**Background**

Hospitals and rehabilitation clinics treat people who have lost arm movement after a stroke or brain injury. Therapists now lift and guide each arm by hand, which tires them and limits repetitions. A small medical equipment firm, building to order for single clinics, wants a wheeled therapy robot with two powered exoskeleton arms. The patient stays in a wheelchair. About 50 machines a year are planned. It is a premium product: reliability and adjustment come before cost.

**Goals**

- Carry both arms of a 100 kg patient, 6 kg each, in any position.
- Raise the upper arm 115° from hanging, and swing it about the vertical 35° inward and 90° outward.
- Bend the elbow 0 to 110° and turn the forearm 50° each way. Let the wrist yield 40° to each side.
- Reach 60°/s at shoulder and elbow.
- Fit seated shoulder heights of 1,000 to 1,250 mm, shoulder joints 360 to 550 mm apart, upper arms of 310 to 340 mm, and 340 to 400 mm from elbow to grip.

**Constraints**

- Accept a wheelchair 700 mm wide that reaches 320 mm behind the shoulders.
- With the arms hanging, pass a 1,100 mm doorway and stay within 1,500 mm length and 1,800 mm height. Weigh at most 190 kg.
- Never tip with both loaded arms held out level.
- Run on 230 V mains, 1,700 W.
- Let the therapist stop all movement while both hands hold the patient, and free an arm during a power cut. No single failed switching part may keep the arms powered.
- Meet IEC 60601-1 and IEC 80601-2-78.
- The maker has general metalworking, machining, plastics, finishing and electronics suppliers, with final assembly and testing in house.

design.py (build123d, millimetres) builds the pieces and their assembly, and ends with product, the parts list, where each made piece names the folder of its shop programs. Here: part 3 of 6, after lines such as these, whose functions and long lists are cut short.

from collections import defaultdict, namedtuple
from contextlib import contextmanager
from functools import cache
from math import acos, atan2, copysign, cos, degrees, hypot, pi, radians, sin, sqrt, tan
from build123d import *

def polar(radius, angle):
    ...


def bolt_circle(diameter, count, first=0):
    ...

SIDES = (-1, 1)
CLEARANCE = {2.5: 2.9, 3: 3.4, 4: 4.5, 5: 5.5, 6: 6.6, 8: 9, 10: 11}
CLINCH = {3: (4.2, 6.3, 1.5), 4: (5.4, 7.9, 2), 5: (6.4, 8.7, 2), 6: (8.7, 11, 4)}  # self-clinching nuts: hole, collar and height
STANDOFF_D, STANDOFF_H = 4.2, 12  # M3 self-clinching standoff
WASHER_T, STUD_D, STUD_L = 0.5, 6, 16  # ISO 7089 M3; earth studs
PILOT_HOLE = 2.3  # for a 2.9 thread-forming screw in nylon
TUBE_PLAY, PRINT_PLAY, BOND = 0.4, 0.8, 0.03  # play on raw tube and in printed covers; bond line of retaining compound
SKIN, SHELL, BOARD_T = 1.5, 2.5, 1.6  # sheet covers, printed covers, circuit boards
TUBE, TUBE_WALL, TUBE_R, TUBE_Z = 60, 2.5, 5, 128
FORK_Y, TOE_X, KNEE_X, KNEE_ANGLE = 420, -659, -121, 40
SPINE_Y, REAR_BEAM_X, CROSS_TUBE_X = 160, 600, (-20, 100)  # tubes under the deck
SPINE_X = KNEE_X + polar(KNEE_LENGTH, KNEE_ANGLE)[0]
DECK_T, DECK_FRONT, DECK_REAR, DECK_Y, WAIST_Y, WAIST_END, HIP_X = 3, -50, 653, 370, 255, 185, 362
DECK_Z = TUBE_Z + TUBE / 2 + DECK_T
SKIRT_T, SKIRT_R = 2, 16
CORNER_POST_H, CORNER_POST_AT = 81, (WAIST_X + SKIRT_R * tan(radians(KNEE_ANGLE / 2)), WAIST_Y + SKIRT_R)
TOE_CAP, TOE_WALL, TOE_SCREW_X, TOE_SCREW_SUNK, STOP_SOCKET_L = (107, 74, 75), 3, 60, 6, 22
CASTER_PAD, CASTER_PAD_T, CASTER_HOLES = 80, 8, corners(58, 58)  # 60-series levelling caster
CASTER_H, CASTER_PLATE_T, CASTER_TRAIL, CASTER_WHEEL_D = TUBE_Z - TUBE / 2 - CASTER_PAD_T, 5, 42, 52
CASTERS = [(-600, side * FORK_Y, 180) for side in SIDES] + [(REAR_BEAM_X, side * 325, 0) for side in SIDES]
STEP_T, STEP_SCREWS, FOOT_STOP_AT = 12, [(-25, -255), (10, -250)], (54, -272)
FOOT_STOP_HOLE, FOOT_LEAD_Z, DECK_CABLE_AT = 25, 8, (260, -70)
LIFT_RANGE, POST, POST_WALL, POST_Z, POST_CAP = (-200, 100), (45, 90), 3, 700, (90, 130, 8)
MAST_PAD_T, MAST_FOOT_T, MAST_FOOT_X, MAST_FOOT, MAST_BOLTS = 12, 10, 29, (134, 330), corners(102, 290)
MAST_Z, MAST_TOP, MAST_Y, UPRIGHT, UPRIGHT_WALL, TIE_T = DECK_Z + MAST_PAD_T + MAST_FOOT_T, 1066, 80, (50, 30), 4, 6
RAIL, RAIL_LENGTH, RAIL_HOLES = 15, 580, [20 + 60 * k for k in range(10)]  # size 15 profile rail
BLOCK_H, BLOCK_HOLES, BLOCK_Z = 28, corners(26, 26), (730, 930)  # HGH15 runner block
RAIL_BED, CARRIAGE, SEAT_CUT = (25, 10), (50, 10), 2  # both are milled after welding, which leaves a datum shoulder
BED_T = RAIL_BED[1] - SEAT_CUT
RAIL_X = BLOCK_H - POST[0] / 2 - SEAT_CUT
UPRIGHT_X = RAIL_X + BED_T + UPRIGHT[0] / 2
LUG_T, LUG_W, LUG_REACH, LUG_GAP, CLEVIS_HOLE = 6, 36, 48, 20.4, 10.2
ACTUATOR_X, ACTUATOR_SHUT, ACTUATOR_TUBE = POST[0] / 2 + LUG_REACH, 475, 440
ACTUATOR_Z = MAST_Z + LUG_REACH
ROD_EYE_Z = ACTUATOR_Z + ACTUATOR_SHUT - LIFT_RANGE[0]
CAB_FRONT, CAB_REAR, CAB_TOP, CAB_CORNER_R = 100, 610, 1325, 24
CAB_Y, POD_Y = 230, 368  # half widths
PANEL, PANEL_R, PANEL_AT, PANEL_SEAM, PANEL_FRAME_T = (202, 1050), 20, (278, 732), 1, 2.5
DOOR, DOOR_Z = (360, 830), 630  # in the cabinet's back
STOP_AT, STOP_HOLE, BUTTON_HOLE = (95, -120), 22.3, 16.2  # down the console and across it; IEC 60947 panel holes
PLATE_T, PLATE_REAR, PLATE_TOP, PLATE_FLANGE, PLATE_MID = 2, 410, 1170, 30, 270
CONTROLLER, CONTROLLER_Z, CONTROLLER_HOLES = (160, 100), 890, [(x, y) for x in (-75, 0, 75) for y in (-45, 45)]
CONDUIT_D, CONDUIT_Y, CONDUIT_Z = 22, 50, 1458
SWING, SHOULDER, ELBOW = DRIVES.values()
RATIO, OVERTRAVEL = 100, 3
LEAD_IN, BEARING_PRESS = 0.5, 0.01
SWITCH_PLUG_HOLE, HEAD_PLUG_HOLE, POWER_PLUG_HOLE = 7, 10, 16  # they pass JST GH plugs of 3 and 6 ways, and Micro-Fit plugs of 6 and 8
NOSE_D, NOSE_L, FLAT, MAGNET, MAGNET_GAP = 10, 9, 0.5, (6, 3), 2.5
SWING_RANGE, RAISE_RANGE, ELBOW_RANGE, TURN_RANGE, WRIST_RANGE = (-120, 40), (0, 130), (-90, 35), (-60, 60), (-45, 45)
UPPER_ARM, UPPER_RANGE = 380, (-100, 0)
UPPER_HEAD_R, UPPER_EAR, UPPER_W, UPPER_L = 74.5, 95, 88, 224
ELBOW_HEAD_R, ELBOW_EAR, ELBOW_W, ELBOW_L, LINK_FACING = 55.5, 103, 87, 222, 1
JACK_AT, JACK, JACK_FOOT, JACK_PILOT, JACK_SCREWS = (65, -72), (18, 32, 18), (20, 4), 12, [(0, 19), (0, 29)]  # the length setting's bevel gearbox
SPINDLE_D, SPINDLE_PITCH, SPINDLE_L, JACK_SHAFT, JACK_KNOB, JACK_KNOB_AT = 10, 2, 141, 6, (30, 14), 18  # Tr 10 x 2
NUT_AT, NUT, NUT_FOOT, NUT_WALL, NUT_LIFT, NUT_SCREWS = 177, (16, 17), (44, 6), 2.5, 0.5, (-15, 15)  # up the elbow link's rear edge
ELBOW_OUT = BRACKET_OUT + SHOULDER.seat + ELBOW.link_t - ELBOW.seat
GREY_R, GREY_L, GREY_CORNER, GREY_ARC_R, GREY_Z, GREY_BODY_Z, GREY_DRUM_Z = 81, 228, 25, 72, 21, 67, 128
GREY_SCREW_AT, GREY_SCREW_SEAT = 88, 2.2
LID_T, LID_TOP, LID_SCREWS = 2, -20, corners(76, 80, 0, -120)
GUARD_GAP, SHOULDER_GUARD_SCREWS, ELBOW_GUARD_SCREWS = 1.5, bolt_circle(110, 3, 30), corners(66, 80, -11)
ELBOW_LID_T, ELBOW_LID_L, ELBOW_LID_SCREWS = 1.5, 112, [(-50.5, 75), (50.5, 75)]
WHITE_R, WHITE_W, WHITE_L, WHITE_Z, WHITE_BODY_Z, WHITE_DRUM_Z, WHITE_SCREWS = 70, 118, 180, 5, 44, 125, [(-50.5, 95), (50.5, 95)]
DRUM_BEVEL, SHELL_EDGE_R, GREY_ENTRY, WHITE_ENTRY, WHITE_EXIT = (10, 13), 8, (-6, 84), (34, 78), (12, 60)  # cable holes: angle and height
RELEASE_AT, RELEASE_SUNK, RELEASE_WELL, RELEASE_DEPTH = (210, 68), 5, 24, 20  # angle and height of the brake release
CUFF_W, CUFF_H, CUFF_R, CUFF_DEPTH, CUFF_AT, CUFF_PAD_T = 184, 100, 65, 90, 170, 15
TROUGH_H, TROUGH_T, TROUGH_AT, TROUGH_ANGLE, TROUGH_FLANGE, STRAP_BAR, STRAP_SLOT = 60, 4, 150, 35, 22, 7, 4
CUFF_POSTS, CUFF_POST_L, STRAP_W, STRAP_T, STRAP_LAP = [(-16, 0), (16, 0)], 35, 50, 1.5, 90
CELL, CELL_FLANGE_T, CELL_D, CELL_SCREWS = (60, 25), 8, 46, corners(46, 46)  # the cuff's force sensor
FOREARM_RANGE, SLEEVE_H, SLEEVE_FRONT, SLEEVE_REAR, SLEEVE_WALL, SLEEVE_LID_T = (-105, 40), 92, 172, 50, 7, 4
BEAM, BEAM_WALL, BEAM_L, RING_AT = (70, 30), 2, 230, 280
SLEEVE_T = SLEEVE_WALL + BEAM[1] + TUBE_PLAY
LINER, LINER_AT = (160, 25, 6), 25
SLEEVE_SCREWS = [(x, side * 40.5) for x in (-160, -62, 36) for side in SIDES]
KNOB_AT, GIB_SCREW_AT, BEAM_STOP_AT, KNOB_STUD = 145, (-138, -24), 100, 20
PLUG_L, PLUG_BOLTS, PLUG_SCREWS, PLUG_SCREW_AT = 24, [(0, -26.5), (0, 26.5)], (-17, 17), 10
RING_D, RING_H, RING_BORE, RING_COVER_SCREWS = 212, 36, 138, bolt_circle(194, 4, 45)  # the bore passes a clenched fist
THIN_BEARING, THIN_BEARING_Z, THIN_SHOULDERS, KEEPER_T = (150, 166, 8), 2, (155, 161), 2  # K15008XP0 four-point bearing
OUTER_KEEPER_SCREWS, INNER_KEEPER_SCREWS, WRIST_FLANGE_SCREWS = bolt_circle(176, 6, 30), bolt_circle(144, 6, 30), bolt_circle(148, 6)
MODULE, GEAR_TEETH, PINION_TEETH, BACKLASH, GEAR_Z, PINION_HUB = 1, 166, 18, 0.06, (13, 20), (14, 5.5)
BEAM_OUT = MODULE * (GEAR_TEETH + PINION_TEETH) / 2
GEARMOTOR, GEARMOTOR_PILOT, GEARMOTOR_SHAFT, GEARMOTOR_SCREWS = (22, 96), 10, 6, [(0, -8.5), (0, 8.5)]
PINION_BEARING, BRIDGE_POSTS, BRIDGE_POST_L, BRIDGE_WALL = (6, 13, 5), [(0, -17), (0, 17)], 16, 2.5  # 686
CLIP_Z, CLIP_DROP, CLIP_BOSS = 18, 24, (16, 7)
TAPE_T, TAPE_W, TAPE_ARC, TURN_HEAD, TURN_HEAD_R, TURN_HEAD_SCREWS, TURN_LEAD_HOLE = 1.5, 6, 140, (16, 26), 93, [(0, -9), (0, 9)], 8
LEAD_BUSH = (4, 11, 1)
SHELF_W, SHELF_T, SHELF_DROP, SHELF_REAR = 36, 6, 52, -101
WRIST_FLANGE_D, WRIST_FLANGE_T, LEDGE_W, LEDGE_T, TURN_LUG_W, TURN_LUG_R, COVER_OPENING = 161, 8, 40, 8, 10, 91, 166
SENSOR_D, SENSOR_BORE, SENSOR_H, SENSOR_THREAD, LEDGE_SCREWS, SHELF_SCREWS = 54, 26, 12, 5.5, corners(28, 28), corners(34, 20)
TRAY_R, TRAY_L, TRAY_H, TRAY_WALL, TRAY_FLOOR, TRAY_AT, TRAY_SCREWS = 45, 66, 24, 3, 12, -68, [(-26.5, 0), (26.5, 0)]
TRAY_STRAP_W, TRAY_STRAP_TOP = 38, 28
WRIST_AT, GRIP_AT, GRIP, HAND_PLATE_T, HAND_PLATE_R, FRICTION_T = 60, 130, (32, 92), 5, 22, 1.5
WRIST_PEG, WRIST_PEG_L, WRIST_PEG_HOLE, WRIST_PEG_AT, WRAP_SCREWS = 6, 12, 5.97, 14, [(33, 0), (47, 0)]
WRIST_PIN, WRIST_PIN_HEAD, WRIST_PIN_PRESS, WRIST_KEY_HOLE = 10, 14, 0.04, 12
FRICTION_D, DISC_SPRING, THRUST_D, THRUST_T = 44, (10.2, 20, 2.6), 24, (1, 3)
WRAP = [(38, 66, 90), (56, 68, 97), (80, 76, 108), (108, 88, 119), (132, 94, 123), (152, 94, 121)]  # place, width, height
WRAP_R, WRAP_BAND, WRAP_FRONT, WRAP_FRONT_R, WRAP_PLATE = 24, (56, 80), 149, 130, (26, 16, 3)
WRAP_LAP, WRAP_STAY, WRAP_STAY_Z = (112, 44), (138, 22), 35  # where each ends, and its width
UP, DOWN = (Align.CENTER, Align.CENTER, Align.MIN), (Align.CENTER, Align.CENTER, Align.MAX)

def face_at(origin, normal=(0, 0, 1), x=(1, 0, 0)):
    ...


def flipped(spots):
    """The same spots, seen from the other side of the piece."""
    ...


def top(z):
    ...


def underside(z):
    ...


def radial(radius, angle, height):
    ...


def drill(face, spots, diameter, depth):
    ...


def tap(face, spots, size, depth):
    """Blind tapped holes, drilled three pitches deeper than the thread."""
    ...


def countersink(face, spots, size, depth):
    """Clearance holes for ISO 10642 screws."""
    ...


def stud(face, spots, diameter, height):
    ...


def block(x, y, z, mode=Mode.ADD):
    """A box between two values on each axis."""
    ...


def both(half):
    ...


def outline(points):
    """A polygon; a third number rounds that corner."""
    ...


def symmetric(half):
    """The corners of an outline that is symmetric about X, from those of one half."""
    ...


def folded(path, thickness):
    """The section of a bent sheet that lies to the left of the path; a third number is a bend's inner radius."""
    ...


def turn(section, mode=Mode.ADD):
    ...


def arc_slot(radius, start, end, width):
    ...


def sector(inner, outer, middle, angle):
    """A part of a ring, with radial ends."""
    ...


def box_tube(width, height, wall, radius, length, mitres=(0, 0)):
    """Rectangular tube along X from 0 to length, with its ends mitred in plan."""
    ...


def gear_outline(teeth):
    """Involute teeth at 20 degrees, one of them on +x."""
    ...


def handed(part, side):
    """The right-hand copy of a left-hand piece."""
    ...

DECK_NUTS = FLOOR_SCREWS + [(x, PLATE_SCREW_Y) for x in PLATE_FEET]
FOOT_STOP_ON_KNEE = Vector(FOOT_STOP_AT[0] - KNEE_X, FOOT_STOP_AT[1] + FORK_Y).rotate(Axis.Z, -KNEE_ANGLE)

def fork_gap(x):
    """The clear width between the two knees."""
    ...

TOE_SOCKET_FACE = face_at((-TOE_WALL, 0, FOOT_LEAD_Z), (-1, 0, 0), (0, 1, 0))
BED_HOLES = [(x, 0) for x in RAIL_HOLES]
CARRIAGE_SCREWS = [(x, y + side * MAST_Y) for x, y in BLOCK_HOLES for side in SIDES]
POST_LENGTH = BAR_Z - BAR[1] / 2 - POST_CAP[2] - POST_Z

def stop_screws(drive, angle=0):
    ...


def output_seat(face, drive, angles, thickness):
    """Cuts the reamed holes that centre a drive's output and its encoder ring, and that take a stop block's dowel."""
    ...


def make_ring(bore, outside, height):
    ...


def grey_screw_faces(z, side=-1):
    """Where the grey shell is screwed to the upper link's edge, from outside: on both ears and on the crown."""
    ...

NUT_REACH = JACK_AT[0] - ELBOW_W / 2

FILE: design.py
def make_length_nut():
    """Its foot lies on the elbow link's rear edge at x = 0."""
    (length, thickness), (foot, foot_t), end = NUT, NUT_FOOT, NUT_REACH + SPINDLE_D / 2 + NUT_WALL
    with BuildPart() as nut:
        extrude(top(NUT_LIFT) * outline(symmetric([(0, -foot / 2), (foot_t, -foot / 2), (foot_t, -length / 2, 3), (end, -length / 2)])), thickness)
        drill(Plane.YZ.offset(foot_t), [(y, ELBOW.link_t / 2) for y in NUT_SCREWS], CLEARANCE[4], foot_t)
        drill(Plane.XZ.offset(length / 2), [(NUT_REACH, JACK[2] / 2)], SPINDLE_D, length)
    return nut.part


def make_star_knob(star, hub, hub_h):
    with BuildPart() as knob:
        turn([(0, -KNOB_STUD), (4, -KNOB_STUD, 0.6), (4, 0), (hub / 2, 0), (hub / 2, hub_h), (star / 2, hub_h + 3), (star / 2, hub_h + 14, 3), (0, hub_h + 16)])
        drill(top(hub_h + 16), bolt_circle(star + 4, 7), star / 4, 16)
    return knob.part


def drum(radius, low, high):
    """A joint's drum, with its bevelled rim."""
    across, along = DRUM_BEVEL
    turn([(0, low), (radius, low), (radius, high - along), (radius - across, high), (0, high)])


def shoulder_plan(inset):
    half = GREY_R - 0.5 - inset
    return outline([(-half, 0), (-half, inset - GREY_L, GREY_CORNER - inset), (half, inset - GREY_L, GREY_CORNER - inset), (half, 0)])


def shoulder_body(inset):
    with BuildPart() as body:
        extrude(top(GREY_Z - inset) * shoulder_plan(inset), GREY_BODY_Z - GREY_Z)
        fillet(body.edges().group_by(Axis.Z)[-1].filter_by(lambda e: e.center().Y < -1), 5 - inset)
        drum(GREY_R - inset, GREY_Z - inset, GREY_DRUM_Z - inset)
    return body.part


GREY_ARC_AT = (0, -UPPER_ARM - UPPER_RANGE[0] - 1)  # where the elbow drum arrives at the shortest setting


@cache
def shoulder_shell():
    with BuildPart() as shell:
        add(shoulder_body(0))
        add(shoulder_body(SHELL), mode=Mode.SUBTRACT)
        block(both(WHITE_W / 2 + 1.5), (-GREY_L, 20 - GREY_L), (0, GREY_BODY_Z - SHELL), Mode.SUBTRACT)
        drill(top(GREY_DRUM_Z), [GREY_ARC_AT], 2 * GREY_ARC_R, GREY_DRUM_Z)
        for face in grey_screw_faces(SHOULDER.seat - SHOULDER.link_t / 2):
            stud(face, [(0, 0)], 10, GREY_R - UPPER_HEAD_R - 1.5)
            drill(face.offset(GREY_SCREW_SEAT), [(0, 0)], CLEARANCE[3], GREY_SCREW_SEAT)
            drill(face.offset(GREY_SCREW_SEAT + 6), [(0, 0)], 6.5, 6)
        extrude(top(GREY_ENTRY[1] + 14) * outline([(GREY_R - 2, 4), (GREY_R - 3.5, -22), (GREY_R + 17, -18, 3), (GREY_R + 17, 0, 3)]), 5)  # tie lug for the conduit
        block((GREY_R + 9, GREY_R + 12), (-13, -5), (GREY_Z, GREY_DRUM_Z), Mode.SUBTRACT)
        drill(radial(GREY_R + 1, *GREY_ENTRY), [(0, 0)], POWER_PLUG_HOLE, 6)
    return shell.part


def make_shoulder_shell(side):
    return handed(shoulder_shell(), side)


def make_shoulder_lid():
    """Closes the grey shell toward the patient, and stays on the link when the shell is taken off."""
    with BuildPart() as lid:
        with BuildSketch():
            add(shoulder_plan(0))
            Rectangle(2 * GREY_R, -2 * LID_TOP, mode=Mode.SUBTRACT)
            Circle(GREY_R - SHELL, mode=Mode.SUBTRACT)
            with Locations(GREY_ARC_AT):
                Circle(GREY_ARC_R, mode=Mode.SUBTRACT)
            with Locations((0, -TROUGH_AT)):
                RectangleRounded(CELL[0] + 2, CELL[0] + 2, 3, mode=Mode.SUBTRACT)
        extrude(amount=LID_T)
        drill(top(LID_T), LID_SCREWS, CLEARANCE[3], LID_T)
        drill(top(LID_T), [JACK_AT], JACK_SHAFT + 2, LID_T)
    return lid.part


def elbow_body(inset):
    with BuildPart() as body:
        block(both(WHITE_W / 2 - inset), (0, WHITE_L + inset), (WHITE_Z - inset, WHITE_BODY_Z - inset))
        fillet(body.edges().filter_by(Axis.Y).group_by(Axis.Z)[-1], SHELL_EDGE_R - inset)
        drum(WHITE_R - inset, WHITE_Z - inset, WHITE_DRUM_Z - inset)
    return body.part


@cache
def elbow_shell():
    with BuildPart() as shell:
        add(elbow_body(0))
        add(elbow_body(SHELL), mode=Mode.SUBTRACT)
        stud(top(ELBOW.seat), WHITE_SCREWS, 11, WHITE_BODY_Z - ELBOW.seat - 2.2)
        drill(top(WHITE_BODY_Z), WHITE_SCREWS, CLEARANCE[4], WHITE_BODY_Z - ELBOW.seat)
        drill(top(WHITE_BODY_Z), WHITE_SCREWS, 8, WHITE_BODY_Z - ELBOW.seat - 4)
        extrude(top(WHITE_ENTRY[1] + 14) * outline([polar(WHITE_R - 1, 46), polar(WHITE_R - 1, 30), polar(WHITE_R - 1, 18), (81, 36, 3), (81, 50, 3)]), 5)  # tie lug for the conduit
        block((73, 76), (39, 47), (WHITE_Z, WHITE_DRUM_Z), Mode.SUBTRACT)
        drill(radial(WHITE_R + 1, *WHITE_ENTRY), [(0, 0)], CONDUIT_D + 2, 7)
        drill(radial(WHITE_R + 1, *WHITE_EXIT), [(0, 0)], 20, 7)
        nut_top = ELBOW.seat - ELBOW.link_t + NUT_LIFT + NUT[1] + PRINT_PLAY
        block((ELBOW_W / 2, WHITE_W), (NUT_AT - NUT[0] / 2 - PRINT_PLAY, WHITE_L), (0, nut_top), Mode.SUBTRACT)  # slips over the length nut
        seat = radial(WHITE_R - RELEASE_SUNK, *RELEASE_AT)  # the well that guards the brake release
        stud(seat.offset(-SHELL), [(0, 0)], RELEASE_WELL + 2 * SHELL, RELEASE_SUNK + 0.5)
        drill(seat.offset(RELEASE_SUNK), [(0, 0)], RELEASE_WELL, RELEASE_SUNK)
        drill(seat, [(0, 0)], BUTTON_HOLE, SHELL)
    return shell.part


def make_elbow_shell(side):
    return handed(elbow_shell(), side)


def make_elbow_lid():
    """Closes the white shell where the sleeve sweeps past it."""
    half, shortest, floor = WHITE_W / 2 - SHELL - PRINT_PLAY / 2, UPPER_ARM + UPPER_RANGE[0], ELBOW.seat - ELBOW.link_t
    with BuildPart() as lid:
        with BuildSketch(top(WHITE_Z)):
            add(outline([(-half, 42), (half, 42), (half, ELBOW_LID_L, 3), (-half, ELBOW_LID_L, 3)]))
            Circle(WHITE_R - SHELL, mode=Mode.SUBTRACT)
            with Locations((0, shortest - TROUGH_AT)):
                RectangleRounded(CELL[0] + 2, CELL[0] + 2, 3, mode=Mode.SUBTRACT)
        extrude(amount=ELBOW_LID_T)
        with BuildSketch(top(WHITE_Z)):
            with Locations(*ELBOW_LID_SCREWS):
                SlotOverall(50, 9, rotation=90)
        extrude(amount=floor - WHITE_Z)
        drill(top(floor), ELBOW_LID_SCREWS, PILOT_HOLE, 11)
    return lid.part


def make_cuff_sensor():
    """Its flange lies on the upper link at z = 0."""
    width, height = CELL
    with BuildPart() as sensor:
        with BuildSketch():
            RectangleRounded(width, width, 3)
        extrude(amount=CELL_FLANGE_T)
        stud(top(0), [(0, 0)], CELL_D, height)
        drill(top(CELL_FLANGE_T), CELL_SCREWS, CLEARANCE[5], CELL_FLANGE_T)
        drill(top(height), CUFF_POSTS, 6, 12)
    return sensor.part


# The cuff's pieces have their origin on the back of the trough, and open toward -y.
PAD_HALF = CUFF_W / 2 - STRAP_T
PAD_CENTRE = Vector(PAD_HALF - CUFF_R, -TROUGH_T - CUFF_R)
TROUGH_FLANGE_FACE = face_at(PAD_CENTRE + Vector(*polar(CUFF_R, 90 - TROUGH_ANGLE)), (*polar(1, 90 - TROUGH_ANGLE), 0), (*polar(1, -TROUGH_ANGLE), 0))


def on_flange(along, out):
    return tuple(TROUGH_FLANGE_FACE.from_local_coords((along, 0, out)))[:2]


def across(half):
    """A path that is symmetric about Y, from its half at +x."""
    return half + [(-p[0], *p[1:]) for p in reversed(half)]


def make_cuff():
    """A shallow trough behind the pad, which keeps clear of the forearm and of the bracket."""
    corner = PAD_CENTRE.X + (CUFF_R + TROUGH_T) * tan(radians(TROUGH_ANGLE / 2))
    with BuildPart() as cuff:
        extrude(folded(across([on_flange(TROUGH_FLANGE, TROUGH_T), (corner, 0, CUFF_R)]), TROUGH_T), TROUGH_H / 2, both=True)
        with BuildSketch(TROUGH_FLANGE_FACE):
            with Locations((TROUGH_FLANGE - STRAP_BAR - STRAP_SLOT / 2, 0)):
                RectangleRounded(STRAP_SLOT, STRAP_W + 2, 1)
        slot = extrude(amount=TROUGH_T, mode=Mode.PRIVATE)
        add([slot, slot.mirror(Plane.YZ)], mode=Mode.SUBTRACT)
        drill(Plane.XZ.offset(TROUGH_T), CUFF_POSTS, CLEARANCE[6], TROUGH_T)
    return cuff.part


def make_cuff_pad():
    with BuildPart() as pad:
        section = folded(across([(PAD_HALF, -CUFF_DEPTH), (PAD_HALF, -TROUGH_T, CUFF_R - CUFF_PAD_T)]), CUFF_PAD_T)
        extrude(top(TROUGH_AT - CUFF_AT) * section, CUFF_H / 2, both=True)
        drill(Plane.XZ.offset(TROUGH_T + CUFF_PAD_T), CUFF_POSTS, 12, CUFF_PAD_T)  # way to the cuff's screws
    return pad.part


def make_cuff_strap():
    end, front = TROUGH_FLANGE + STRAP_T, -CUFF_DEPTH - 28
    slope = TROUGH_ANGLE + degrees(atan2(end, CUFF_R) + acos((CUFF_R + STRAP_T) / hypot(end, CUFF_R)))
    bend = PAD_CENTRE.Y + (CUFF_R + STRAP_T) * tan(radians(45 - slope / 2))
    with BuildPart() as strap:
        with BuildSketch():
            add(folded([(0, front), (CUFF_W / 2, front, 24), (CUFF_W / 2, bend, CUFF_R), on_flange(end, 0)], STRAP_T))
            bar = (TROUGH_FLANGE - STRAP_BAR, TROUGH_FLANGE)
            for grow, mode in ((STRAP_T, Mode.ADD), (0, Mode.SUBTRACT)):
                (near, far), (low, high) = (bar[0] - grow, bar[1] + grow), (-grow, TROUGH_T + grow)
                add(outline([on_flange(near, low), on_flange(far, low), on_flange(far, high), on_flange(near, high)]), mode=mode)
            mirror(about=Plane.YZ)
            with Locations((0, front - STRAP_T / 2)):
                Rectangle(STRAP_LAP, STRAP_T)
        extrude(amount=STRAP_W / 2, both=True)
    return strap.part


def make_hex_spacer(size, flats, length, stud_length):
    """Male-female spacer; it stands on z = 0 with its stud below."""
    with BuildPart() as spacer:
        with BuildSketch():
            RegularPolygon(flats / 2, 6, major_radius=False)
        extrude(amount=length)
        stud(underside(0), [(0, 0)], size, stud_length)
        drill(top(length), [(0, 0)], size, 2.5 * size)
    return spacer.part


# ---------------------------------------------------------------- forearm


def sleeve_plan():
    return outline(symmetric([(-SLEEVE_FRONT, -SLEEVE_H / 2, 2), (SLEEVE_REAR, -SLEEVE_H / 2, 8)]))


def make_forearm_sleeve():
    """A channel on the elbow drive's output, at z = 0; the forearm points to -x."""
    with BuildPart() as sleeve:
        extrude(sleeve_plan(), -SLEEVE_T)
        block((-SLEEVE_FRONT, SLEEVE_REAR), both((BEAM[0] + TUBE_PLAY) / 2), (-SLEEVE_T, -SLEEVE_WALL), Mode.SUBTRACT)
        countersink(underside(-SLEEVE_WALL), ELBOW.out_bolts, ELBOW.out_m, SLEEVE_WALL)
        countersink(underside(-SLEEVE_WALL), stop_screws(ELBOW, ELBOW.stop_at), 5, SLEEVE_WALL)
        output_seat(top(0), ELBOW, [ELBOW.stop_at], SLEEVE_WALL)
        tap(top(0), ELBOW_GUARD_SCREWS, 3, 8)
        drill(top(0), [GIB_SCREW_AT], 5, SLEEVE_WALL)
        tap(underside(-SLEEVE_T), SLEEVE_SCREWS, 4, 10)
        drill(Plane.XZ.offset(SLEEVE_H / 2), [(-KNOB_AT, BEAM_OUT - ELBOW_OUT)], 8, SLEEVE_H)
    return sleeve.part


def make_sleeve_lid():
    with BuildPart() as lid:
        with BuildSketch():
            add(sleeve_plan())
            with Locations((-SLEEVE_FRONT, 0)):  # room for the beam plug's screws at the shortest setting
                RectangleRounded(26, 2 * PLUG_SCREWS[1] + 12, 5, mode=Mode.SUBTRACT)
        extrude(amount=SLEEVE_LID_T)
        drill(top(SLEEVE_LID_T), SLEEVE_SCREWS, CLEARANCE[4], SLEEVE_LID_T)
        drill(top(SLEEVE_LID_T), [(-BEAM_STOP_AT, 0)], 4, SLEEVE_LID_T)
    return lid.part


def make_forearm_beam():
    """Lies along X from the ring, with the face toward the patient on top; the slot is the stop of the length setting."""
    travel = FOREARM_RANGE[1] - FOREARM_RANGE[0]
    with BuildPart() as beam:
        add(box_tube(*BEAM, BEAM_WALL, BEAM_WALL, BEAM_L))
        with BuildSketch(top(BEAM[1] / 2)):
            with Locations((RING_AT - BEAM_STOP_AT + sum(FOREARM_RANGE) / 2, 0)):
                SlotOverall(travel + 4.1, 5)
        extrude(amount=-BEAM_WALL, mode=Mode.SUBTRACT)
        drill(top(BEAM[1] / 2), [(PLUG_SCREW_AT, y) for y in PLUG_SCREWS], CLEARANCE[4], BEAM_WALL)
    return beam.part


def make_beam_liner():
    """Bonded inside the beam's lower wall, where the knob presses."""
    with BuildPart() as liner:
        Box(*LINER, align=(Align.MIN, Align.CENTER, Align.CENTER))
    return liner.part


def make_beam_plug():
    """Its face is flush with the beam's end at z = 0."""
    width, height = BEAM[1] - 2 * BEAM_WALL - TUBE_PLAY, BEAM[0] - 2 * BEAM_WALL - TUBE_PLAY
    with BuildPart() as plug:
        with BuildSketch():
            with Locations((-TUBE_PLAY / 2, 0)):  # it lies on the wall that its screws pass
                RectangleRounded(width, height, 1)
        extrude(amount=-PLUG_L)
        chamfer(plug.edges().group_by(Axis.Z)[0], 0.6)
        drill(top(0), [(0, 0)], GEARMOTOR[0] + 0.5, PLUG_L)
        tap(top(0), PLUG_BOLTS, 5, 12)
        tap(face_at((BEAM_WALL - BEAM[1] / 2, 0, -PLUG_SCREW_AT), (-1, 0, 0), (0, 0, 1)), [(0, y) for y in PLUG_SCREWS], 4, 9)
    return plug.part


THIN_TOP = THIN_BEARING_Z + THIN_BEARING[2]
RING_CARRIER_SECTION = [(THIN_SHOULDERS[1] / 2, 0, 0.5), (RING_D / 2 - SHELL - 0.5, 0, 0.5), (RING_D / 2 - SHELL - 0.5, THIN_TOP, 0.5),
                        (THIN_BEARING[1] / 2, THIN_TOP, 0.4), (THIN_BEARING[1] / 2, THIN_BEARING_Z), (THIN_SHOULDERS[1] / 2, THIN_BEARING_Z)]
RING_GEAR_SECTION = [(RING_BORE / 2, THIN_BEARING_Z, 0.4), (THIN_BEARING[0] / 2, THIN_BEARING_Z, 0.4), (THIN_BEARING[0] / 2, THIN_TOP), (THIN_SHOULDERS[0] / 2, THIN_TOP), (THIN_SHOULDERS[0] / 2, GEAR_Z[0]),
                     (MODULE * (GEAR_TEETH + 2) / 2, GEAR_Z[0]), (MODULE * (GEAR_TEETH + 2) / 2, GEAR_Z[1]), (RING_BORE / 2, GEAR_Z[1], 0.4)]
PINION_TOP = GEAR_Z[1] + PINION_HUB[1]
PINION_SECTION = [(GEARMOTOR_SHAFT / 2, GEAR_Z[0]), (MODULE * (PINION_TEETH + 2) / 2, GEAR_Z[0]), (MODULE * (PINION_TEETH + 2) / 2, GEAR_Z[1]), (PINION_HUB[0] / 2, GEAR_Z[1]),
                  (PINION_HUB[0] / 2, PINION_TOP, 0.4), (GEARMOTOR_SHAFT / 2, PINION_TOP)]
SET_SCREW_Z = GEAR_Z[1] + PINION_HUB[1] / 2
CARRIER_TOP, BRIDGE_Z = GEAR_Z[1] + WRIST_FLANGE_T, THIN_TOP + BRIDGE_POST_L


def make_ring_carrier():
    """The back of the ring, on the beam's end; +x is outward and +z forward."""
    with BuildPart() as carrier:
        turn(RING_CARRIER_SECTION)
        drill(top(THIN_TOP), OUTER_KEEPER_SCREWS, 3, THIN_TOP)
        drill(top(THIN_TOP), RING_COVER_SCREWS, CLEARANCE[3], THIN_TOP)
        beside_beam = face_at((BEAM_OUT, 0, THIN_TOP))
        drill(beside_beam, [(0, 0)], GEARMOTOR_PILOT, THIN_TOP)
        drill(beside_beam, GEARMOTOR_SCREWS, CLEARANCE[2.5], THIN_TOP)
        drill(beside_beam, BRIDGE_POSTS, 4, THIN_TOP)
        drill(beside_beam, PLUG_BOLTS, CLEARANCE[5], THIN_TOP)
        under_head = face_at((-TURN_HEAD_R, 0, THIN_TOP))
        drill(under_head, TURN_HEAD_SCREWS, CLEARANCE[3], THIN_TOP)
        drill(under_head, [(0, 0)], TURN_LEAD_HOLE, THIN_TOP)
    return carrier.part


def make_pinion_bridge():
    """Carries the gearmotor's shaft beyond the pinion. It finds its place on the shaft before its screws are tightened."""
    _, bearing, width = PINION_BEARING
    with BuildPart() as bridge:
        with BuildSketch() as plan:
            SlotCenterToCenter(2 * BRIDGE_POSTS[1][1], 9, rotation=90)
            Circle(bearing / 2 + BRIDGE_WALL)
            fillet(plan.vertices().filter_by(lambda v: 1 < abs(v.Y) < bearing), 6)
        extrude(amount=width)
        drill(top(width), [(0, 0)], bearing + BOND, width)
        drill(top(width), BRIDGE_POSTS, CLEARANCE[4], width)
    return bridge.part


def make_turn_scale():
    """An absolute magnetic tape, bonded round the -x side of the wrist carrier's rim."""
    radius = (WRIST_FLANGE_D + BOND) / 2
    with BuildPart() as tape:
        extrude(top(CARRIER_TOP - TAPE_W) * sector(radius, radius + TAPE_T, 180, TAPE_ARC), TAPE_W)
    return tape.part


def make_lead_bush():
    """Slit along its side, so that it goes on the lead behind the plug."""
    (bore, flange, flange_t), radius = LEAD_BUSH, TURN_LEAD_HOLE / 2
    with BuildPart() as bush:
        turn([(bore / 2, -flange_t), (flange / 2, -flange_t), (flange / 2, 0), (radius + 0.02, 0), (radius + 0.02, THIN_TOP - 0.2, LEAD_IN), (bore / 2, THIN_TOP - 0.2)])
    return bush.part


def make_turn_read_head():
    """Stands on the ring carrier."""
    (depth, width), height, gap = TURN_HEAD, CARRIER_TOP - THIN_TOP, 0.5
    with BuildPart() as head:
        Box(depth, width, height, align=UP)
        block((0, TURN_HEAD_R - WRIST_FLANGE_D / 2 - TAPE_T - gap), both(depth / 2), (height - TAPE_W, height))
        drill(underside(0), TURN_HEAD_SCREWS, 3, 8)
    return head.part


def make_outer_keeper():
    """A narrow ring under the gear, with an ear for each screw."""
    with BuildPart() as ring:
        with BuildSketch():
            Circle(THIN_BEARING[1] / 2 + 1.5)
            with Locations(*OUTER_KEEPER_SCREWS):
                Circle(5)
            Circle(THIN_SHOULDERS[1] / 2, mode=Mode.SUBTRACT)
        extrude(amount=KEEPER_T)
        drill(top(KEEPER_T), OUTER_KEEPER_SCREWS, CLEARANCE[3], KEEPER_T)
    return ring.part


def make_inner_keeper():
    """Its rim runs inside the beam's end."""
    with BuildPart() as ring:
        add(make_ring(RING_BORE - 1, 2 * BEAM_OUT - BEAM[1] - 1, KEEPER_T))
        drill(top(KEEPER_T), INNER_KEEPER_SCREWS, CLEARANCE[3], KEEPER_T)
    return ring.part


def make_ring_gear():
    with BuildPart() as gear:
        turn([p if p[0] < THIN_SHOULDERS[1] / 2 else (THIN_SHOULDERS[1] / 2, p[1]) for p in RING_GEAR_SECTION])
        with BuildSketch(top(GEAR_Z[0])):
            add(gear_outline(GEAR_TEETH))
            Circle(THIN_BEARING[0] / 2, mode=Mode.SUBTRACT)
        extrude(amount=GEAR_Z[1] - GEAR_Z[0])
        tap(underside(THIN_BEARING_Z), INNER_KEEPER_SCREWS, 3, 7)
        tap(top(GEAR_Z[1]), WRIST_FLANGE_SCREWS, 4, 7.5)
    return gear.part


def make_pinion():
    with BuildPart() as pinion:
        turn([p if p[0] <= PINION_HUB[0] / 2 else (PINION_HUB[0] / 2, p[1]) for p in PINION_SECTION])
        extrude(top(GEAR_Z[0]) * gear_outline(PINION_TEETH), GEAR_Z[1] - GEAR_Z[0])
        drill(top(PINION_TOP), [(0, 0)], GEARMOTOR_SHAFT, PINION_TOP)
        drill(Plane.YZ.offset(PINION_HUB[0] / 2), [(0, SET_SCREW_Z)], 3, PINION_HUB[0] / 2)
    return pinion.part


def make_gearmotor():
    diameter, length = GEARMOTOR
    with BuildPart() as motor:
        turn([(0, -length), (diameter / 2, -length, 1), (diameter / 2, 0), ((GEARMOTOR_PILOT - BOND) / 2, 0), ((GEARMOTOR_PILOT - BOND) / 2, 3, 0.3), (0, 3)])
        drill(top(3), [(0, 0)], GEARMOTOR_SHAFT + 0.05, 18)
        drill(top(0), GEARMOTOR_SCREWS, 2.5, 6)
    return motor.part


def make_gearmotor_shaft():
    with BuildPart() as shaft:
        stud(top(-15), [(0, 0)], GEARMOTOR_SHAFT - 0.02, BRIDGE_Z + PINION_BEARING[2] + 15)
        block((GEARMOTOR_SHAFT / 2 - FLAT, GEARMOTOR_SHAFT), both(GEARMOTOR_SHAFT), (GEAR_Z[0], PINION_TOP), Mode.SUBTRACT)
    return shaft.part


TURN_STOP = TURN_RANGE[1] + OVERTRAVEL


def make_ring_cover():
    """+x is outward. The lower two of the ribs inside are the hard stops of the forearm turn; the upper two serve the other arm."""
    outer, inner, front, (boss, boss_h) = RING_D / 2, RING_D / 2 - SHELL, RING_H - SHELL, CLIP_BOSS
    with BuildPart() as cover:
        turn([(inner, 0), (outer, 0, 0.8), (outer, RING_H, 2), (COVER_OPENING / 2, RING_H), (COVER_OPENING / 2, front), (inner, front, 1.5)])
        stud(top(THIN_TOP), RING_COVER_SCREWS, 9, front - THIN_TOP)
        drill(underside(THIN_TOP), RING_COVER_SCREWS, PILOT_HOLE, 12)
        stud(radial(outer - 1, 0, CLIP_Z), [(0, 0)], boss, boss_h + 1)
        drill(radial(outer + boss_h, 0, CLIP_Z), [(0, 0)], PILOT_HOLE, boss_h + SHELL + 0.5)
        rib = inner + 0.5 - COVER_OPENING / 2
        for side, half in ((side, half) for side in SIDES for half in (0, 180)):
            with Locations(Rot(0, 0, half + side * TURN_STOP) * Pos(side * (TURN_LUG_W / 2 + 2.5), -COVER_OPENING / 2 - rib / 2, front)):
                Box(5, rib, front - GEAR_Z[1] - 2, align=DOWN)
    return cover.part


def make_cable_clip():
    """P-clip; z = 0 lies on the ring cover and the loop hangs toward -y."""
    with BuildPart() as clip:
        with BuildSketch():
            Circle(8)
            Rectangle(10, CLIP_DROP + 9, align=(Align.CENTER, Align.MAX))
            Circle(CLEARANCE[3] / 2, mode=Mode.SUBTRACT)
        extrude(amount=1.2)
        block(both(5), (-CLIP_DROP - 9, -CLIP_DROP + 9), (0, 9))
        block(both(5), (-CLIP_DROP - 7.8, -CLIP_DROP + 7.8), (1.2, 7.8), Mode.SUBTRACT)
    return clip.part


# ---------------------------------------------------------------- hand unit

LEDGE_Y, LEDGE_END = -SHELF_DROP - SHELF_T - SENSOR_H, WRIST_AT + LEDGE_W / 2
WRIST_STACK = HAND_PLATE_T + FRICTION_T + SHELF_T + sum(THRUST_T) + DISC_SPRING[2]
WRIST_PIN_L, WRIST_PIN_SEAT, WRIST_PIN_SHANK = WRIST_STACK - 0.5, (WRIST_PIN + WRIST_PIN_PRESS) / 2, (WRIST_PIN - 0.05) / 2
WRIST_PIN_SECTION = [(3, 0), (WRIST_PIN_HEAD / 2 - 0.2, 0), (WRIST_PIN_HEAD / 2 - 0.2, -0.2), (WRIST_PIN_SEAT, WRIST_PIN_SEAT - WRIST_PIN_HEAD / 2), (WRIST_PIN_SEAT, 0.5 - HAND_PLATE_T),
                     (WRIST_PIN_SHANK, -HAND_PLATE_T), (WRIST_PIN_SHANK, -WRIST_PIN_L, 0.4), (3, -WRIST_PIN_L)]


def make_wrist_carrier():
    """Lies on the ring gear, with +y up. The force sensor sits on its ledge, and its lug meets the stops in the cover."""
    with BuildPart() as carrier:
        with BuildSketch(top(GEAR_Z[1])):
            with Locations((0, LEDGE_Y - LEDGE_T / 2)):
                RectangleRounded(LEDGE_W, LEDGE_T, 1)
        extrude(amount=LEDGE_END - GEAR_Z[1])
        with BuildSketch(top(GEAR_Z[1])) as flange:
            Circle(WRIST_FLANGE_D / 2)
            Rectangle(TURN_LUG_W, TURN_LUG_R, align=(Align.CENTER, Align.MAX))
            fillet(flange.vertices().filter_by(lambda v: 1 - TURN_LUG_R < v.Y < LEDGE_Y), 6.5)
            Circle(RING_BORE / 2, mode=Mode.SUBTRACT)
        extrude(amount=WRIST_FLANGE_T)
        countersink(top(CARRIER_TOP), WRIST_FLANGE_SCREWS, 4, WRIST_FLANGE_T)
        under_pivot = face_at((0, LEDGE_Y - LEDGE_T, WRIST_AT), (0, -1, 0))
        drill(under_pivot, LEDGE_SCREWS, CLEARANCE[4], LEDGE_T)
        drill(under_pivot, [(0, 0)], WRIST_KEY_HOLE, LEDGE_T)  # way to the screw that sets the wrist's friction
    return carrier.part

def make_shelf():
    """Lies on the force sensor and runs back along X through the ring, which it does not touch."""
    pivot = face_at((WRIST_AT, 0, 0))
    with BuildPart() as shelf:
        with BuildSketch() as plan:
            with Locations(((SHELF_REAR + WRIST_AT) / 2, 0)):
                Rectangle(WRIST_AT - SHELF_REAR, SHELF_W)
            with Locations((WRIST_AT, 0)):
                Circle(SENSOR_D / 2)
            fillet(plan.vertices().filter_by(lambda v: v.X < WRIST_AT), 6)
        extrude(amount=-SHELF_T)
        drill(pivot, [(0, 0)], WRIST_PIN, SHELF_T)
        drill(pivot, [(-WRIST_PEG_AT, 0)], WRIST_PEG_HOLE, SHELF_T)
        countersink(pivot, SHELF_SCREWS, 4, SHELF_T)
        drill(face_at((TRAY_AT, 0, 0)), TRAY_SCREWS, 4, SHELF_T)
    return shelf.part


def make_friction_washer():
    """The peg keeps it from turning."""
    with BuildPart() as washer:
        add(make_ring(WRIST_PIN + 0.4, FRICTION_D, FRICTION_T))
        drill(top(FRICTION_T), [(-WRIST_PEG_AT, 0)], WRIST_PEG + 0.4, FRICTION_T)
    return washer.part


def make_wrist_pin():
    """Pressed flush into the hand plate. The screw in its end sets the disc springs: 1130 N as drawn, which holds 5 Nm, with 0.4 left to tighten.."""
    with BuildPart() as pin:
        turn(WRIST_PIN_SECTION)
    return pin.part


def make_force_sensor():
    """The wrist pivot's springs lie in its bore."""
    with BuildPart() as sensor:
        add(make_ring(SENSOR_BORE, SENSOR_D, SENSOR_H))
        drill(underside(0), LEDGE_SCREWS, 4, SENSOR_THREAD)
        drill(top(SENSOR_H), SHELF_SCREWS, 4, SENSOR_THREAD)
    return sensor.part


def make_forearm_tray():
    """A trough along X on two feet, between which the strap passes under it."""
    axis = face_at((TRAY_L / 2, 0, TRAY_R + TRAY_FLOOR), (1, 0, 0), (0, 1, 0))
    with BuildPart() as tray:
        stud(axis.offset(-TRAY_L), [(0, 0)], 2 * (TRAY_R + TRAY_WALL), TRAY_L)
        for side in SIDES:
            block(sorted((side * (TRAY_STRAP_W / 2 + 1), side * TRAY_L / 2)), both(SHELF_W / 2 - 3), (0, TRAY_H / 2))
        drill(axis, [(0, 0)], 2 * TRAY_R, TRAY_L)
        split(bisect_by=top(TRAY_H), keep=Keep.BOTTOM)
        drill(top(TRAY_H), TRAY_SCREWS, 8.5, TRAY_H - SHELL)
        drill(top(TRAY_H), TRAY_SCREWS, CLEARANCE[4], TRAY_H)
    return tray.part


def make_forearm_strap():
    """Goes round tray and forearm, and laps on top."""
    radius = TRAY_R + TRAY_WALL + STRAP_T
    with BuildPart() as strap:
        with BuildSketch(Plane(origin=(0, 0, TRAY_R + TRAY_FLOOR), x_dir=(0, 1, 0), z_dir=(1, 0, 0))) as loop:
            Circle(radius)
            split(bisect_by=Plane.XZ.offset(-TRAY_STRAP_TOP))
            fillet(loop.vertices().group_by(Axis.Y)[-1], 20)
            offset(amount=-STRAP_T, mode=Mode.SUBTRACT)
            with Locations((0, TRAY_STRAP_TOP + STRAP_T / 2)):
                Rectangle(TRAY_STRAP_W - 4, STRAP_T)
        extrude(amount=TRAY_STRAP_W / 2, both=True)
    return strap.part


def make_hand_plate():
    """Its origin is on the wrist pivot."""
    reach = GRIP_AT - WRIST_AT
    with BuildPart() as plate:
        with BuildSketch():
            with Locations((reach / 2 - 3, 0)):
                SlotCenterToCenter(reach - 6, 2 * HAND_PLATE_R)
            add(arc_slot(WRIST_PEG_AT, 180 + WRIST_RANGE[0] + 0.8, 180 + WRIST_RANGE[1] - 0.8, WRIST_PEG + 0.5), mode=Mode.SUBTRACT)
        extrude(amount=HAND_PLATE_T)
        turn([(0, 0), (WRIST_PIN / 2, 0), (WRIST_PIN / 2, HAND_PLATE_T - (WRIST_PIN_HEAD - WRIST_PIN) / 2), (WRIST_PIN_HEAD / 2, HAND_PLATE_T), (0, HAND_PLATE_T)], Mode.SUBTRACT)
        drill(top(HAND_PLATE_T), WRAP_SCREWS, CLEARANCE[3], HAND_PLATE_T)
        countersink(underside(0), [(reach, 0)], 5, HAND_PLATE_T)
    return plate.part


def make_sensing_grip():
    diameter, height = GRIP
    with BuildPart() as grip:
        turn([(0, 0), (diameter / 2 - 2, 0), (diameter / 2, 25), (diameter / 2, height - 20), (diameter / 2 - 2, height, 4), (0, height)])
        drill(underside(0), [(0, 0)], 5, 14)
    return grip.part


def wrap_body(inset, rows):
    with BuildPart() as body:
        for place, width, height in rows:
            with BuildSketch(Plane.YZ.offset(place - WRIST_AT)):
                with Locations((0, height / 2)):
                    RectangleRounded(width - 2 * inset, height - 2 * inset, WRAP_R - inset)
        loft()
    return body.part


def make_hand_wrap():
    """A soft glove that opens flat: the hand is laid in and bound to the grip, and the lap on top is pressed shut."""
    (lap_end, lap_w), (stay_end, stay_w) = WRAP_LAP, WRAP_STAY
    with BuildPart() as raised:
        block((WRAP_BAND[0] - WRIST_AT, WRAP_BAND[1] - WRIST_AT), both(WRAP_FRONT), (4, WRAP_FRONT))
        block((-WRIST_AT, lap_end - WRIST_AT), both(lap_w / 2), (SHELF_DROP, WRAP_FRONT))
        with BuildSketch(Plane.XZ):
            with Locations(((WRAP_BAND[0] + stay_end) / 2 - WRIST_AT, WRAP_STAY_Z)):
                SlotOverall(stay_end - WRAP_BAND[0] - 2, stay_w)
        extrude(amount=WRAP_FRONT / 2, both=True)
        add(wrap_body(-2, WRAP), mode=Mode.INTERSECT)
    with BuildPart() as wrap:
        add(wrap_body(0, WRAP))
        add(raised.part)
        add(wrap_body(SHELL, WRAP), mode=Mode.SUBTRACT)
        with BuildSketch(Plane.XZ):
            with Locations((WRAP_FRONT - WRIST_AT - WRAP_FRONT_R, 71)):
                Circle(WRAP_FRONT_R)
        extrude(amount=WRAP[-1][1], both=True, mode=Mode.INTERSECT)
        block((GRIP_AT - WRIST_AT - GRIP[0] / 2, GRIP_AT), both(GRIP[0] / 2), (-1, 10), Mode.SUBTRACT)
        drill(top(SHELL + 1), WRAP_SCREWS, CLEARANCE[3], SHELL + 1)
    return wrap.part


def make_wrap_plate():
    """Lies in the glove and clamps its sole to the hand plate."""
    length, width, thickness = WRAP_PLATE
    with BuildPart() as plate:
        with BuildSketch():
            with Locations(((WRAP_SCREWS[0][0] + WRAP_SCREWS[1][0]) / 2, 0)):
                RectangleRounded(length, width, 6)
        extrude(amount=thickness)
        drill(top(thickness), WRAP_SCREWS, 3, thickness)
    return plate.part


# ---------------------------------------------------------------- standard parts

HEADS = {  # head diameter, height and key size
    "ISO4762": {2.5: (4.5, 2.5, 2), 3: (5.5, 3, 2.5), 4: (7, 4, 3), 5: (8.5, 5, 4), 6: (10, 6, 5), 8: (13, 8, 6), 10: (16, 10, 8)},
    "ISO7380": {3: (5.7, 1.65, 2), 4: (7.6, 2.2, 2.5), 5: (9.5, 2.75, 3), 6: (10.5, 3.3, 4), 8: (14, 4.4, 5)},
    "ISO10642": {3: (6.72, 1.86, 2), 4: (8.96, 2.48, 2.5), 5: (11.2, 3.1, 3)},
    "ISO4026": {3: (3, 0, 1.5), 5: (5, 0, 2.5)},
    "TAPPING": {2.9: (5.5, 2.4, 1.6)},
}
SCREW_NAMES = {"ISO4762": "Cap screw M", "ISO7380": "Button screw M", "ISO10642": "Countersunk screw M", "ISO4026": "Set screw M", "TAPPING": "Tapping screw "}
CAP, BUTTON, SUNK, SET, TAPPING = SCREW_NAMES


def make_screw(standard, size, length):
    head, height, key = HEADS[standard][size]
    r, point = size / 2, min(0.12 * size, 0.6)
    tip = [(0, -length), (0.1 * size, -length), (r, 0.8 * size - length)] if standard == TAPPING else [(0, -length), (r, -length, point)]
    crown = {CAP: [(r, 0), (head / 2, 0), (head / 2, height, 0.1 * size), (0, height)], SUNK: [(r, -height), (head / 2, 0), (0, 0)], SET: [(r, 0), (0, 0)],
             BUTTON: [(r, 0), (head / 2, 0), (head / 2, 0.15 * height), (0.455 * head, 0.4 * height), (0.22 * head, height), (0, height)],
             TAPPING: [(r, 0), (head / 2, 0), (head / 2, 0.58 * height), (0.33 * head, height), (0, height)]}[standard]
    with BuildPart() as screw:
        turn(tip + crown)
        with BuildSketch(top(crown[-1][1])):
            RegularPolygon(key / 2, 6, major_radius=False)
        extrude(amount=-(0.55 * height or 0.5 * size), mode=Mode.SUBTRACT)
    return screw.part


def make_nut(size, flats, height, insert=0):
    with BuildPart() as nut:
        with BuildSketch():
            RegularPolygon(flats / 2, 6, major_radius=False)
        extrude(amount=height)
        if insert:
            stud(top(height), [(0, 0)], flats - 1, insert)
        drill(top(height + insert), [(0, 0)], size, height + insert)
    return nut.part


def make_clinch_nut(size):
    hole, collar, height = CLINCH[size]
    with BuildPart() as nut:
        turn([(size / 2, -0.9), (hole / 2, -0.9), (hole / 2, 0), (collar / 2, 0), (collar / 2, height), (size / 2, height)])
    return nut.part


def make_pin(diameter, length, chamfer_size=0.0):
    with BuildPart() as pin:
        Cylinder(diameter / 2, length, align=UP)
        if chamfer_size:
            chamfer(pin.edges().filter_by(GeomType.CIRCLE), chamfer_size)
    return pin.part


# ---------------------------------------------------------------- where each copy goes, in the order of assembly

X, Y, Z = Vector(1, 0, 0), Vector(0, 1, 0), Vector(0, 0, 1)
FLIP = Rot(180, 0, 0)
HANDS = {-1: "left", 1: "right"}
PLACES, BODIES, SCREWS = defaultdict(list), defaultdict(list, frame=[]), {}
JOINS, ORDER, JOINTS, STOPS, COUPLES, MOTORS, TOOLS, CABLES = ([] for _ in range(8))
open_steps = [ORDER]


def frame_at(origin, normal=Z, x=X):
    return Location(face_at(origin, normal, x))


def point(frame, x=0, y=0, z=0):
    return (frame * Pos(x, y, z)).position


def normal_of(frame):
    return Plane(frame).z_dir


def fit(piece, body, *places):
    """Sets copies of a piece on a body, and gives their names."""
    names = [f"{piece}-{len(PLACES[piece]) + k + 1}" for k in range(len(places))]
    PLACES[piece] += places
    BODIES[body] += names
    return names


def put(names, way, travel=120):
    """One step of the order; the first of a group just lies there."""
    open_steps[-1].append({"put": names, "from": way, "travel": travel} if open_steps[-1] else {"put": names})
    return names[0]


def mount(piece, body, place, way=Z, travel=120, **joined):
    """Sets one copy and puts it on; joined lists the copies that it is welded, glued or pressed to."""
    name = put(fit(piece, body, place), way, travel)
    JOINS.extend([name, other, kind] for kind, others in joined.items() for other in others)
    return name


def threaded(piece, body, place, holder):
    """A strap that is wound round its holder and closed on itself."""
    name, = fit(piece, body, place)
    open_steps[-1].append({"put": [name], "in_place": "threaded"})
    JOINS.append([name, holder, "tie"])


def several(piece, body, frame, spots, travel=40, sense=1, **joined):
    names = fit(piece, body, *(frame * Pos(*spot) for spot in spots))
    put(names, sense * normal_of(frame), travel)
    JOINS.extend([name, other, kind] for name in names for kind, other in joined.items())
    return names


def screw(standard, size, length, body, frame, spots=((0, 0),)):
    piece = f"{SCREW_NAMES[standard]}{size}x{length}"
    SCREWS[piece] = standard, size, length
    return several(piece, body, frame, spots, length + 4)


def screw_inside(standard, size, length, frame, spots):
    """Screws in the cabinet, each brought in through the nearest opening."""
    for spot in spots:
        clear = normal_of(frame) * 50
        place = point(frame, *spot) + clear
        way_out = [clear, Y * (copysign(DOOR[0] / 3, place.Y) - place.Y), Z * (DOOR_Z - place.Z)]
        if place.X > PANEL_AT[0] + PANEL[0] / 2:
            way_out += [X * (CAB_REAR + 60 - place.X)]
        else:
            way_out += [X * (PANEL_AT[0] - place.X), Y * copysign(CAB_Y, place.Y)]
        names = screw(standard, size, length, "frame", frame, [spot])
        open_steps[-1][-1] = {"put": names, "path": way_out}


def from_below(frame, z, spots):
    return frame * Pos(0, 0, z) * FLIP, flipped(spots)


@contextmanager
def group(name, way=Z, travel=150):
    """What is built aside on the bench, and then put on as one."""
    open_steps.append([])
    yield
    steps = open_steps.pop()
    open_steps[-1].append({"group": name, "steps": steps})
    step = {"put": ["@" + name]}
    open_steps[-1].append(step | {"from": way, "travel": travel} if any("put" in s for s in open_steps[-1]) else step)


def joint(name, kind, on, moves, at, axis, limits=None, **more):
    JOINTS.append({"name": name, "type": kind, "on": on, "moves": moves, "at": at, "axis": axis} | ({"range": limits} if limits else {}) | more)


def stops(name, limits, *pairs):
    STOPS.extend({"joint": name, "at": at, "between": pair} for at, pair in zip(limits, pairs * 2))


def build_base():
    with group("base weldment"):
        deck = mount("Deck", "frame", Pos(0, 0, DECK_Z - DECK_T))
        several("Clinch nut M6", "frame", *from_below(Pos(), DECK_Z - DECK_T, DECK_NUTS), press=deck)
        level = Pos(0, 0, TUBE_Z)
        beam = mount("Rear beam", "frame", level * Pos(REAR_BEAM_X, SKIRT_T - DECK_Y) * Rot(0, 0, 90), -Z, weld=[deck])
        halves, knees, legs = (level, level * FLIP), [], []
        for half in halves:
            spine = mount("Spine", "frame", half * Pos(SPINE_X, -SPINE_Y), -Z, weld=[deck, beam])
            knees.append(mount("Fork knee", "frame", half * Pos(KNEE_X, -FORK_Y) * Rot(0, 0, KNEE_ANGLE), -Z, weld=[deck, spine]))
            legs.append(mount("Fork leg", "frame", half * Pos(TOE_X, -FORK_Y), -Z, weld=knees[-1:]))
        for piece, x in zip(("Front cross tube", "Mast cross tube"), CROSS_TUBE_X):
            mount(piece, "frame", level * Pos(x, -fork_gap(x) / 2) * Rot(0, 0, 90), -Z, weld=[deck, *knees])
        for side, half in zip(SIDES, halves):
            skirt = mount("Skirt", "frame", half, -Z, weld=[deck, beam])
            mount("Corner post", "frame", Pos(CORNER_POST_AT[0], side * CORNER_POST_AT[1], TUBE_Z - TUBE / 2), side * Y, weld=[skirt])
            mount("Mast pad", "frame", Pos(MAST_FOOT_X, side * MAST_BOLTS[-1][1], DECK_Z), weld=[deck])
        for (x, y, _), tube in zip(CASTERS, legs + [beam, beam]):
            mount("Caster pad", "frame", Pos(x, y, CASTER_H), -Z, weld=[tube])
    for k, (x, y, heading) in enumerate(CASTERS, 1):
        place, swivel, wheel = Pos(x, y) * Rot(0, 0, heading), f"caster {k}", f"wheel {k}"
        axle = place * Pos(CASTER_TRAIL, 0, CASTER_WHEEL_D / 2) * Rot(90, 0, 0)
        put(fit("Caster plate", "frame", place) + fit("Caster body", swivel, place) + fit("Caster foot", swivel, place) + fit("Caster wheel", wheel, axle), -Z)
        screw(CAP, 6, 12, "frame", *from_below(place, CASTER_H - CASTER_PLATE_T, CASTER_HOLES))
        joint(swivel, "hinge", "frame", swivel, (x, y, CASTER_H), Z)
        joint(wheel, "hinge", swivel, wheel, axle.position, Y)
    for k, side in enumerate(SIDES, 1):
        toe = Pos(TOE_X, side * FORK_Y, TUBE_Z)
        if side < 0:
            with group("stop toe cap", -X):
                mount("Stop toe cap", "frame", toe)
                socket = toe * Location(TOE_SOCKET_FACE)
                mount("Stop socket", "frame", socket, -X, 40)
                mount("Panel nut M16", "frame", socket * Pos(0, 0, -TOE_WALL) * FLIP, X, 120)
        else:
            mount("Toe cap", "frame", toe)
        screw(CAP, 2.5, 12, "frame", toe * Pos(TOE_SCREW_X, 0, TOE_CAP[2] - TUBE / 2 - TOE_SCREW_SUNK))
        for way, z in ((Z, CORNER_POST_H), (-Z, 0)):
            mount("Tube plug", "frame", frame_at((CORNER_POST_AT[0], side * CORNER_POST_AT[1], TUBE_Z - TUBE / 2 + z), way), way, 30, press=[f"Corner post-{k}"])
        mount(*(("Stop step", "frame", Pos(0, 0, DECK_Z)) if side < 0 else ("Step", "frame", Pos(0, 0, DECK_Z + STEP_T) * FLIP)))
        spots = STEP_SCREWS if side < 0 else flipped(STEP_SCREWS)
        several("Washer M3", "frame", Pos(0, 0, DECK_Z + STEP_T), spots)
        screw(BUTTON, 3, 16, "frame", Pos(0, 0, DECK_Z + STEP_T + WASHER_T), spots)
    mount("Stop button", "frame", Pos(*FOOT_STOP_AT, DECK_Z + STEP_T))
    mount("Deck grommet", "frame", Pos(*DECK_CABLE_AT, DECK_Z - DECK_T), snap=[deck])
    inward = Vector(*polar(1, KNEE_ANGLE + 90))
    for tube, middle, way in ((knees[0], Vector(*FOOT_STOP_AT) - inward * FOOT_STOP_ON_KNEE.Y, inward), *(("Mast cross tube-1", Vector(CROSS_TUBE_X[1], DECK_CABLE_AT[1]), way) for way in (-X, X))):
        mount("Tube grommet", "frame", frame_at(middle + way * (TUBE / 2 - TUBE_WALL) + (TUBE_Z + FOOT_LEAD_Z) * Z, way, Z), way, 12, snap=[tube])


def build_lift():
    facing_patient = lambda x, y, z: frame_at((x, y, z), -X, Z)
    lug_y = (LUG_GAP + LUG_T) / 2
    with group("mast weldment"):
        foot = mount("Mast foot", "frame", Pos(MAST_FOOT_X, 0, MAST_Z - MAST_FOOT_T))
        for side in SIDES:
            mount("Lug", "frame", frame_at((ACTUATOR_X, side * lug_y, ACTUATOR_Z), Y, Z), weld=[foot])
        uprights = [mount("Upright", "frame", facing_patient(UPRIGHT_X, side * MAST_Y, MAST_Z), weld=[foot]) for side in SIDES]
        for side, upright in zip(SIDES, uprights):
            mount("Rail bed", "frame", facing_patient(RAIL_X + BED_T, side * MAST_Y, MAST_TOP - RAIL_LENGTH), -X, weld=[upright])
        mount("Mast tie", "frame", Pos(0, 0, MAST_TOP), weld=uprights)
    screw(CAP, 10, 20, "frame", Pos(MAST_FOOT_X, 0, MAST_Z), MAST_BOLTS)
    for side in SIDES:
        rail = facing_patient(RAIL_X, side * MAST_Y, MAST_TOP - RAIL_LENGTH)
        mount("Rail", "frame", rail, -X)
        screw(CAP, 4, 16, "frame", rail * Pos(0, 0, RAIL - 5.3), BED_HOLES)
        for z in BLOCK_Z:
            mount("Runner block", "lift", facing_patient(RAIL_X, side * MAST_Y, z), Z, MAST_TOP - z + 60)
    with group("post weldment", -X):
        post = mount("Post", "lift", facing_patient(0, 0, POST_Z))
        mount("Post cap", "lift", Pos(0, 0, POST_Z + POST_LENGTH), weld=[post])
        for z in BLOCK_Z:
            mount("Carriage bar", "lift", facing_patient(-POST[0] / 2, 0, z), -X, weld=[post])
        for side in SIDES:
            mount("Lug", "lift", frame_at((ACTUATOR_X, side * lug_y, ROD_EYE_Z), Y), X, weld=[post])
    for z in BLOCK_Z:
        screw(CAP, 4, 12, "lift", facing_patient(-POST[0] / 2 - CARRIAGE[1], 0, z), CARRIAGE_SCREWS)
    actuator = fit("Actuator", "frame", Pos(ACTUATOR_X, 0, ACTUATOR_Z)) + fit("Actuator rod", "lift", Pos(ACTUATOR_X, 0, ROD_EYE_Z))
    put(actuator, X)
    for body, z in (("frame", ACTUATOR_Z), ("lift", ROD_EYE_Z)):
        screw(CAP, 10, 45, body, frame_at((ACTUATOR_X, -LUG_GAP / 2 - LUG_T, z), -Y))
        mount("Lock nut M10", body, frame_at((ACTUATOR_X, LUG_GAP / 2 + LUG_T, z), Y), Y, 20)
    joint("lift", "slide", "frame", "lift", (0, 0, sum(BLOCK_Z) / 2), Z, LIFT_RANGE)
    stops("lift", LIFT_RANGE, actuator)
    MOTORS.append({"joint": "lift", "by": actuator, "rated": 1500, "peak": 2000, "speed": 15, "brake": True})


def on_plate(x, z, side):
    """A place on the near or the far face of the electrical plate."""
    return frame_at((x, PLATE_T * (side > 0), z), side * Y)


CONTROLLER_PLACE = on_plate(PLATE_MID, CONTROLLER_Z, -1) * Pos(0, 0, STANDOFF_H - PLATE_T)


def earth_stud(face, sheet, thickness=SKIN):
    mount("Earth stud M6x16", "frame", face * Pos(0, 0, -thickness), -normal_of(face), 20, press=[sheet])
    mount("Nut M6", "frame", face, normal_of(face), 20)
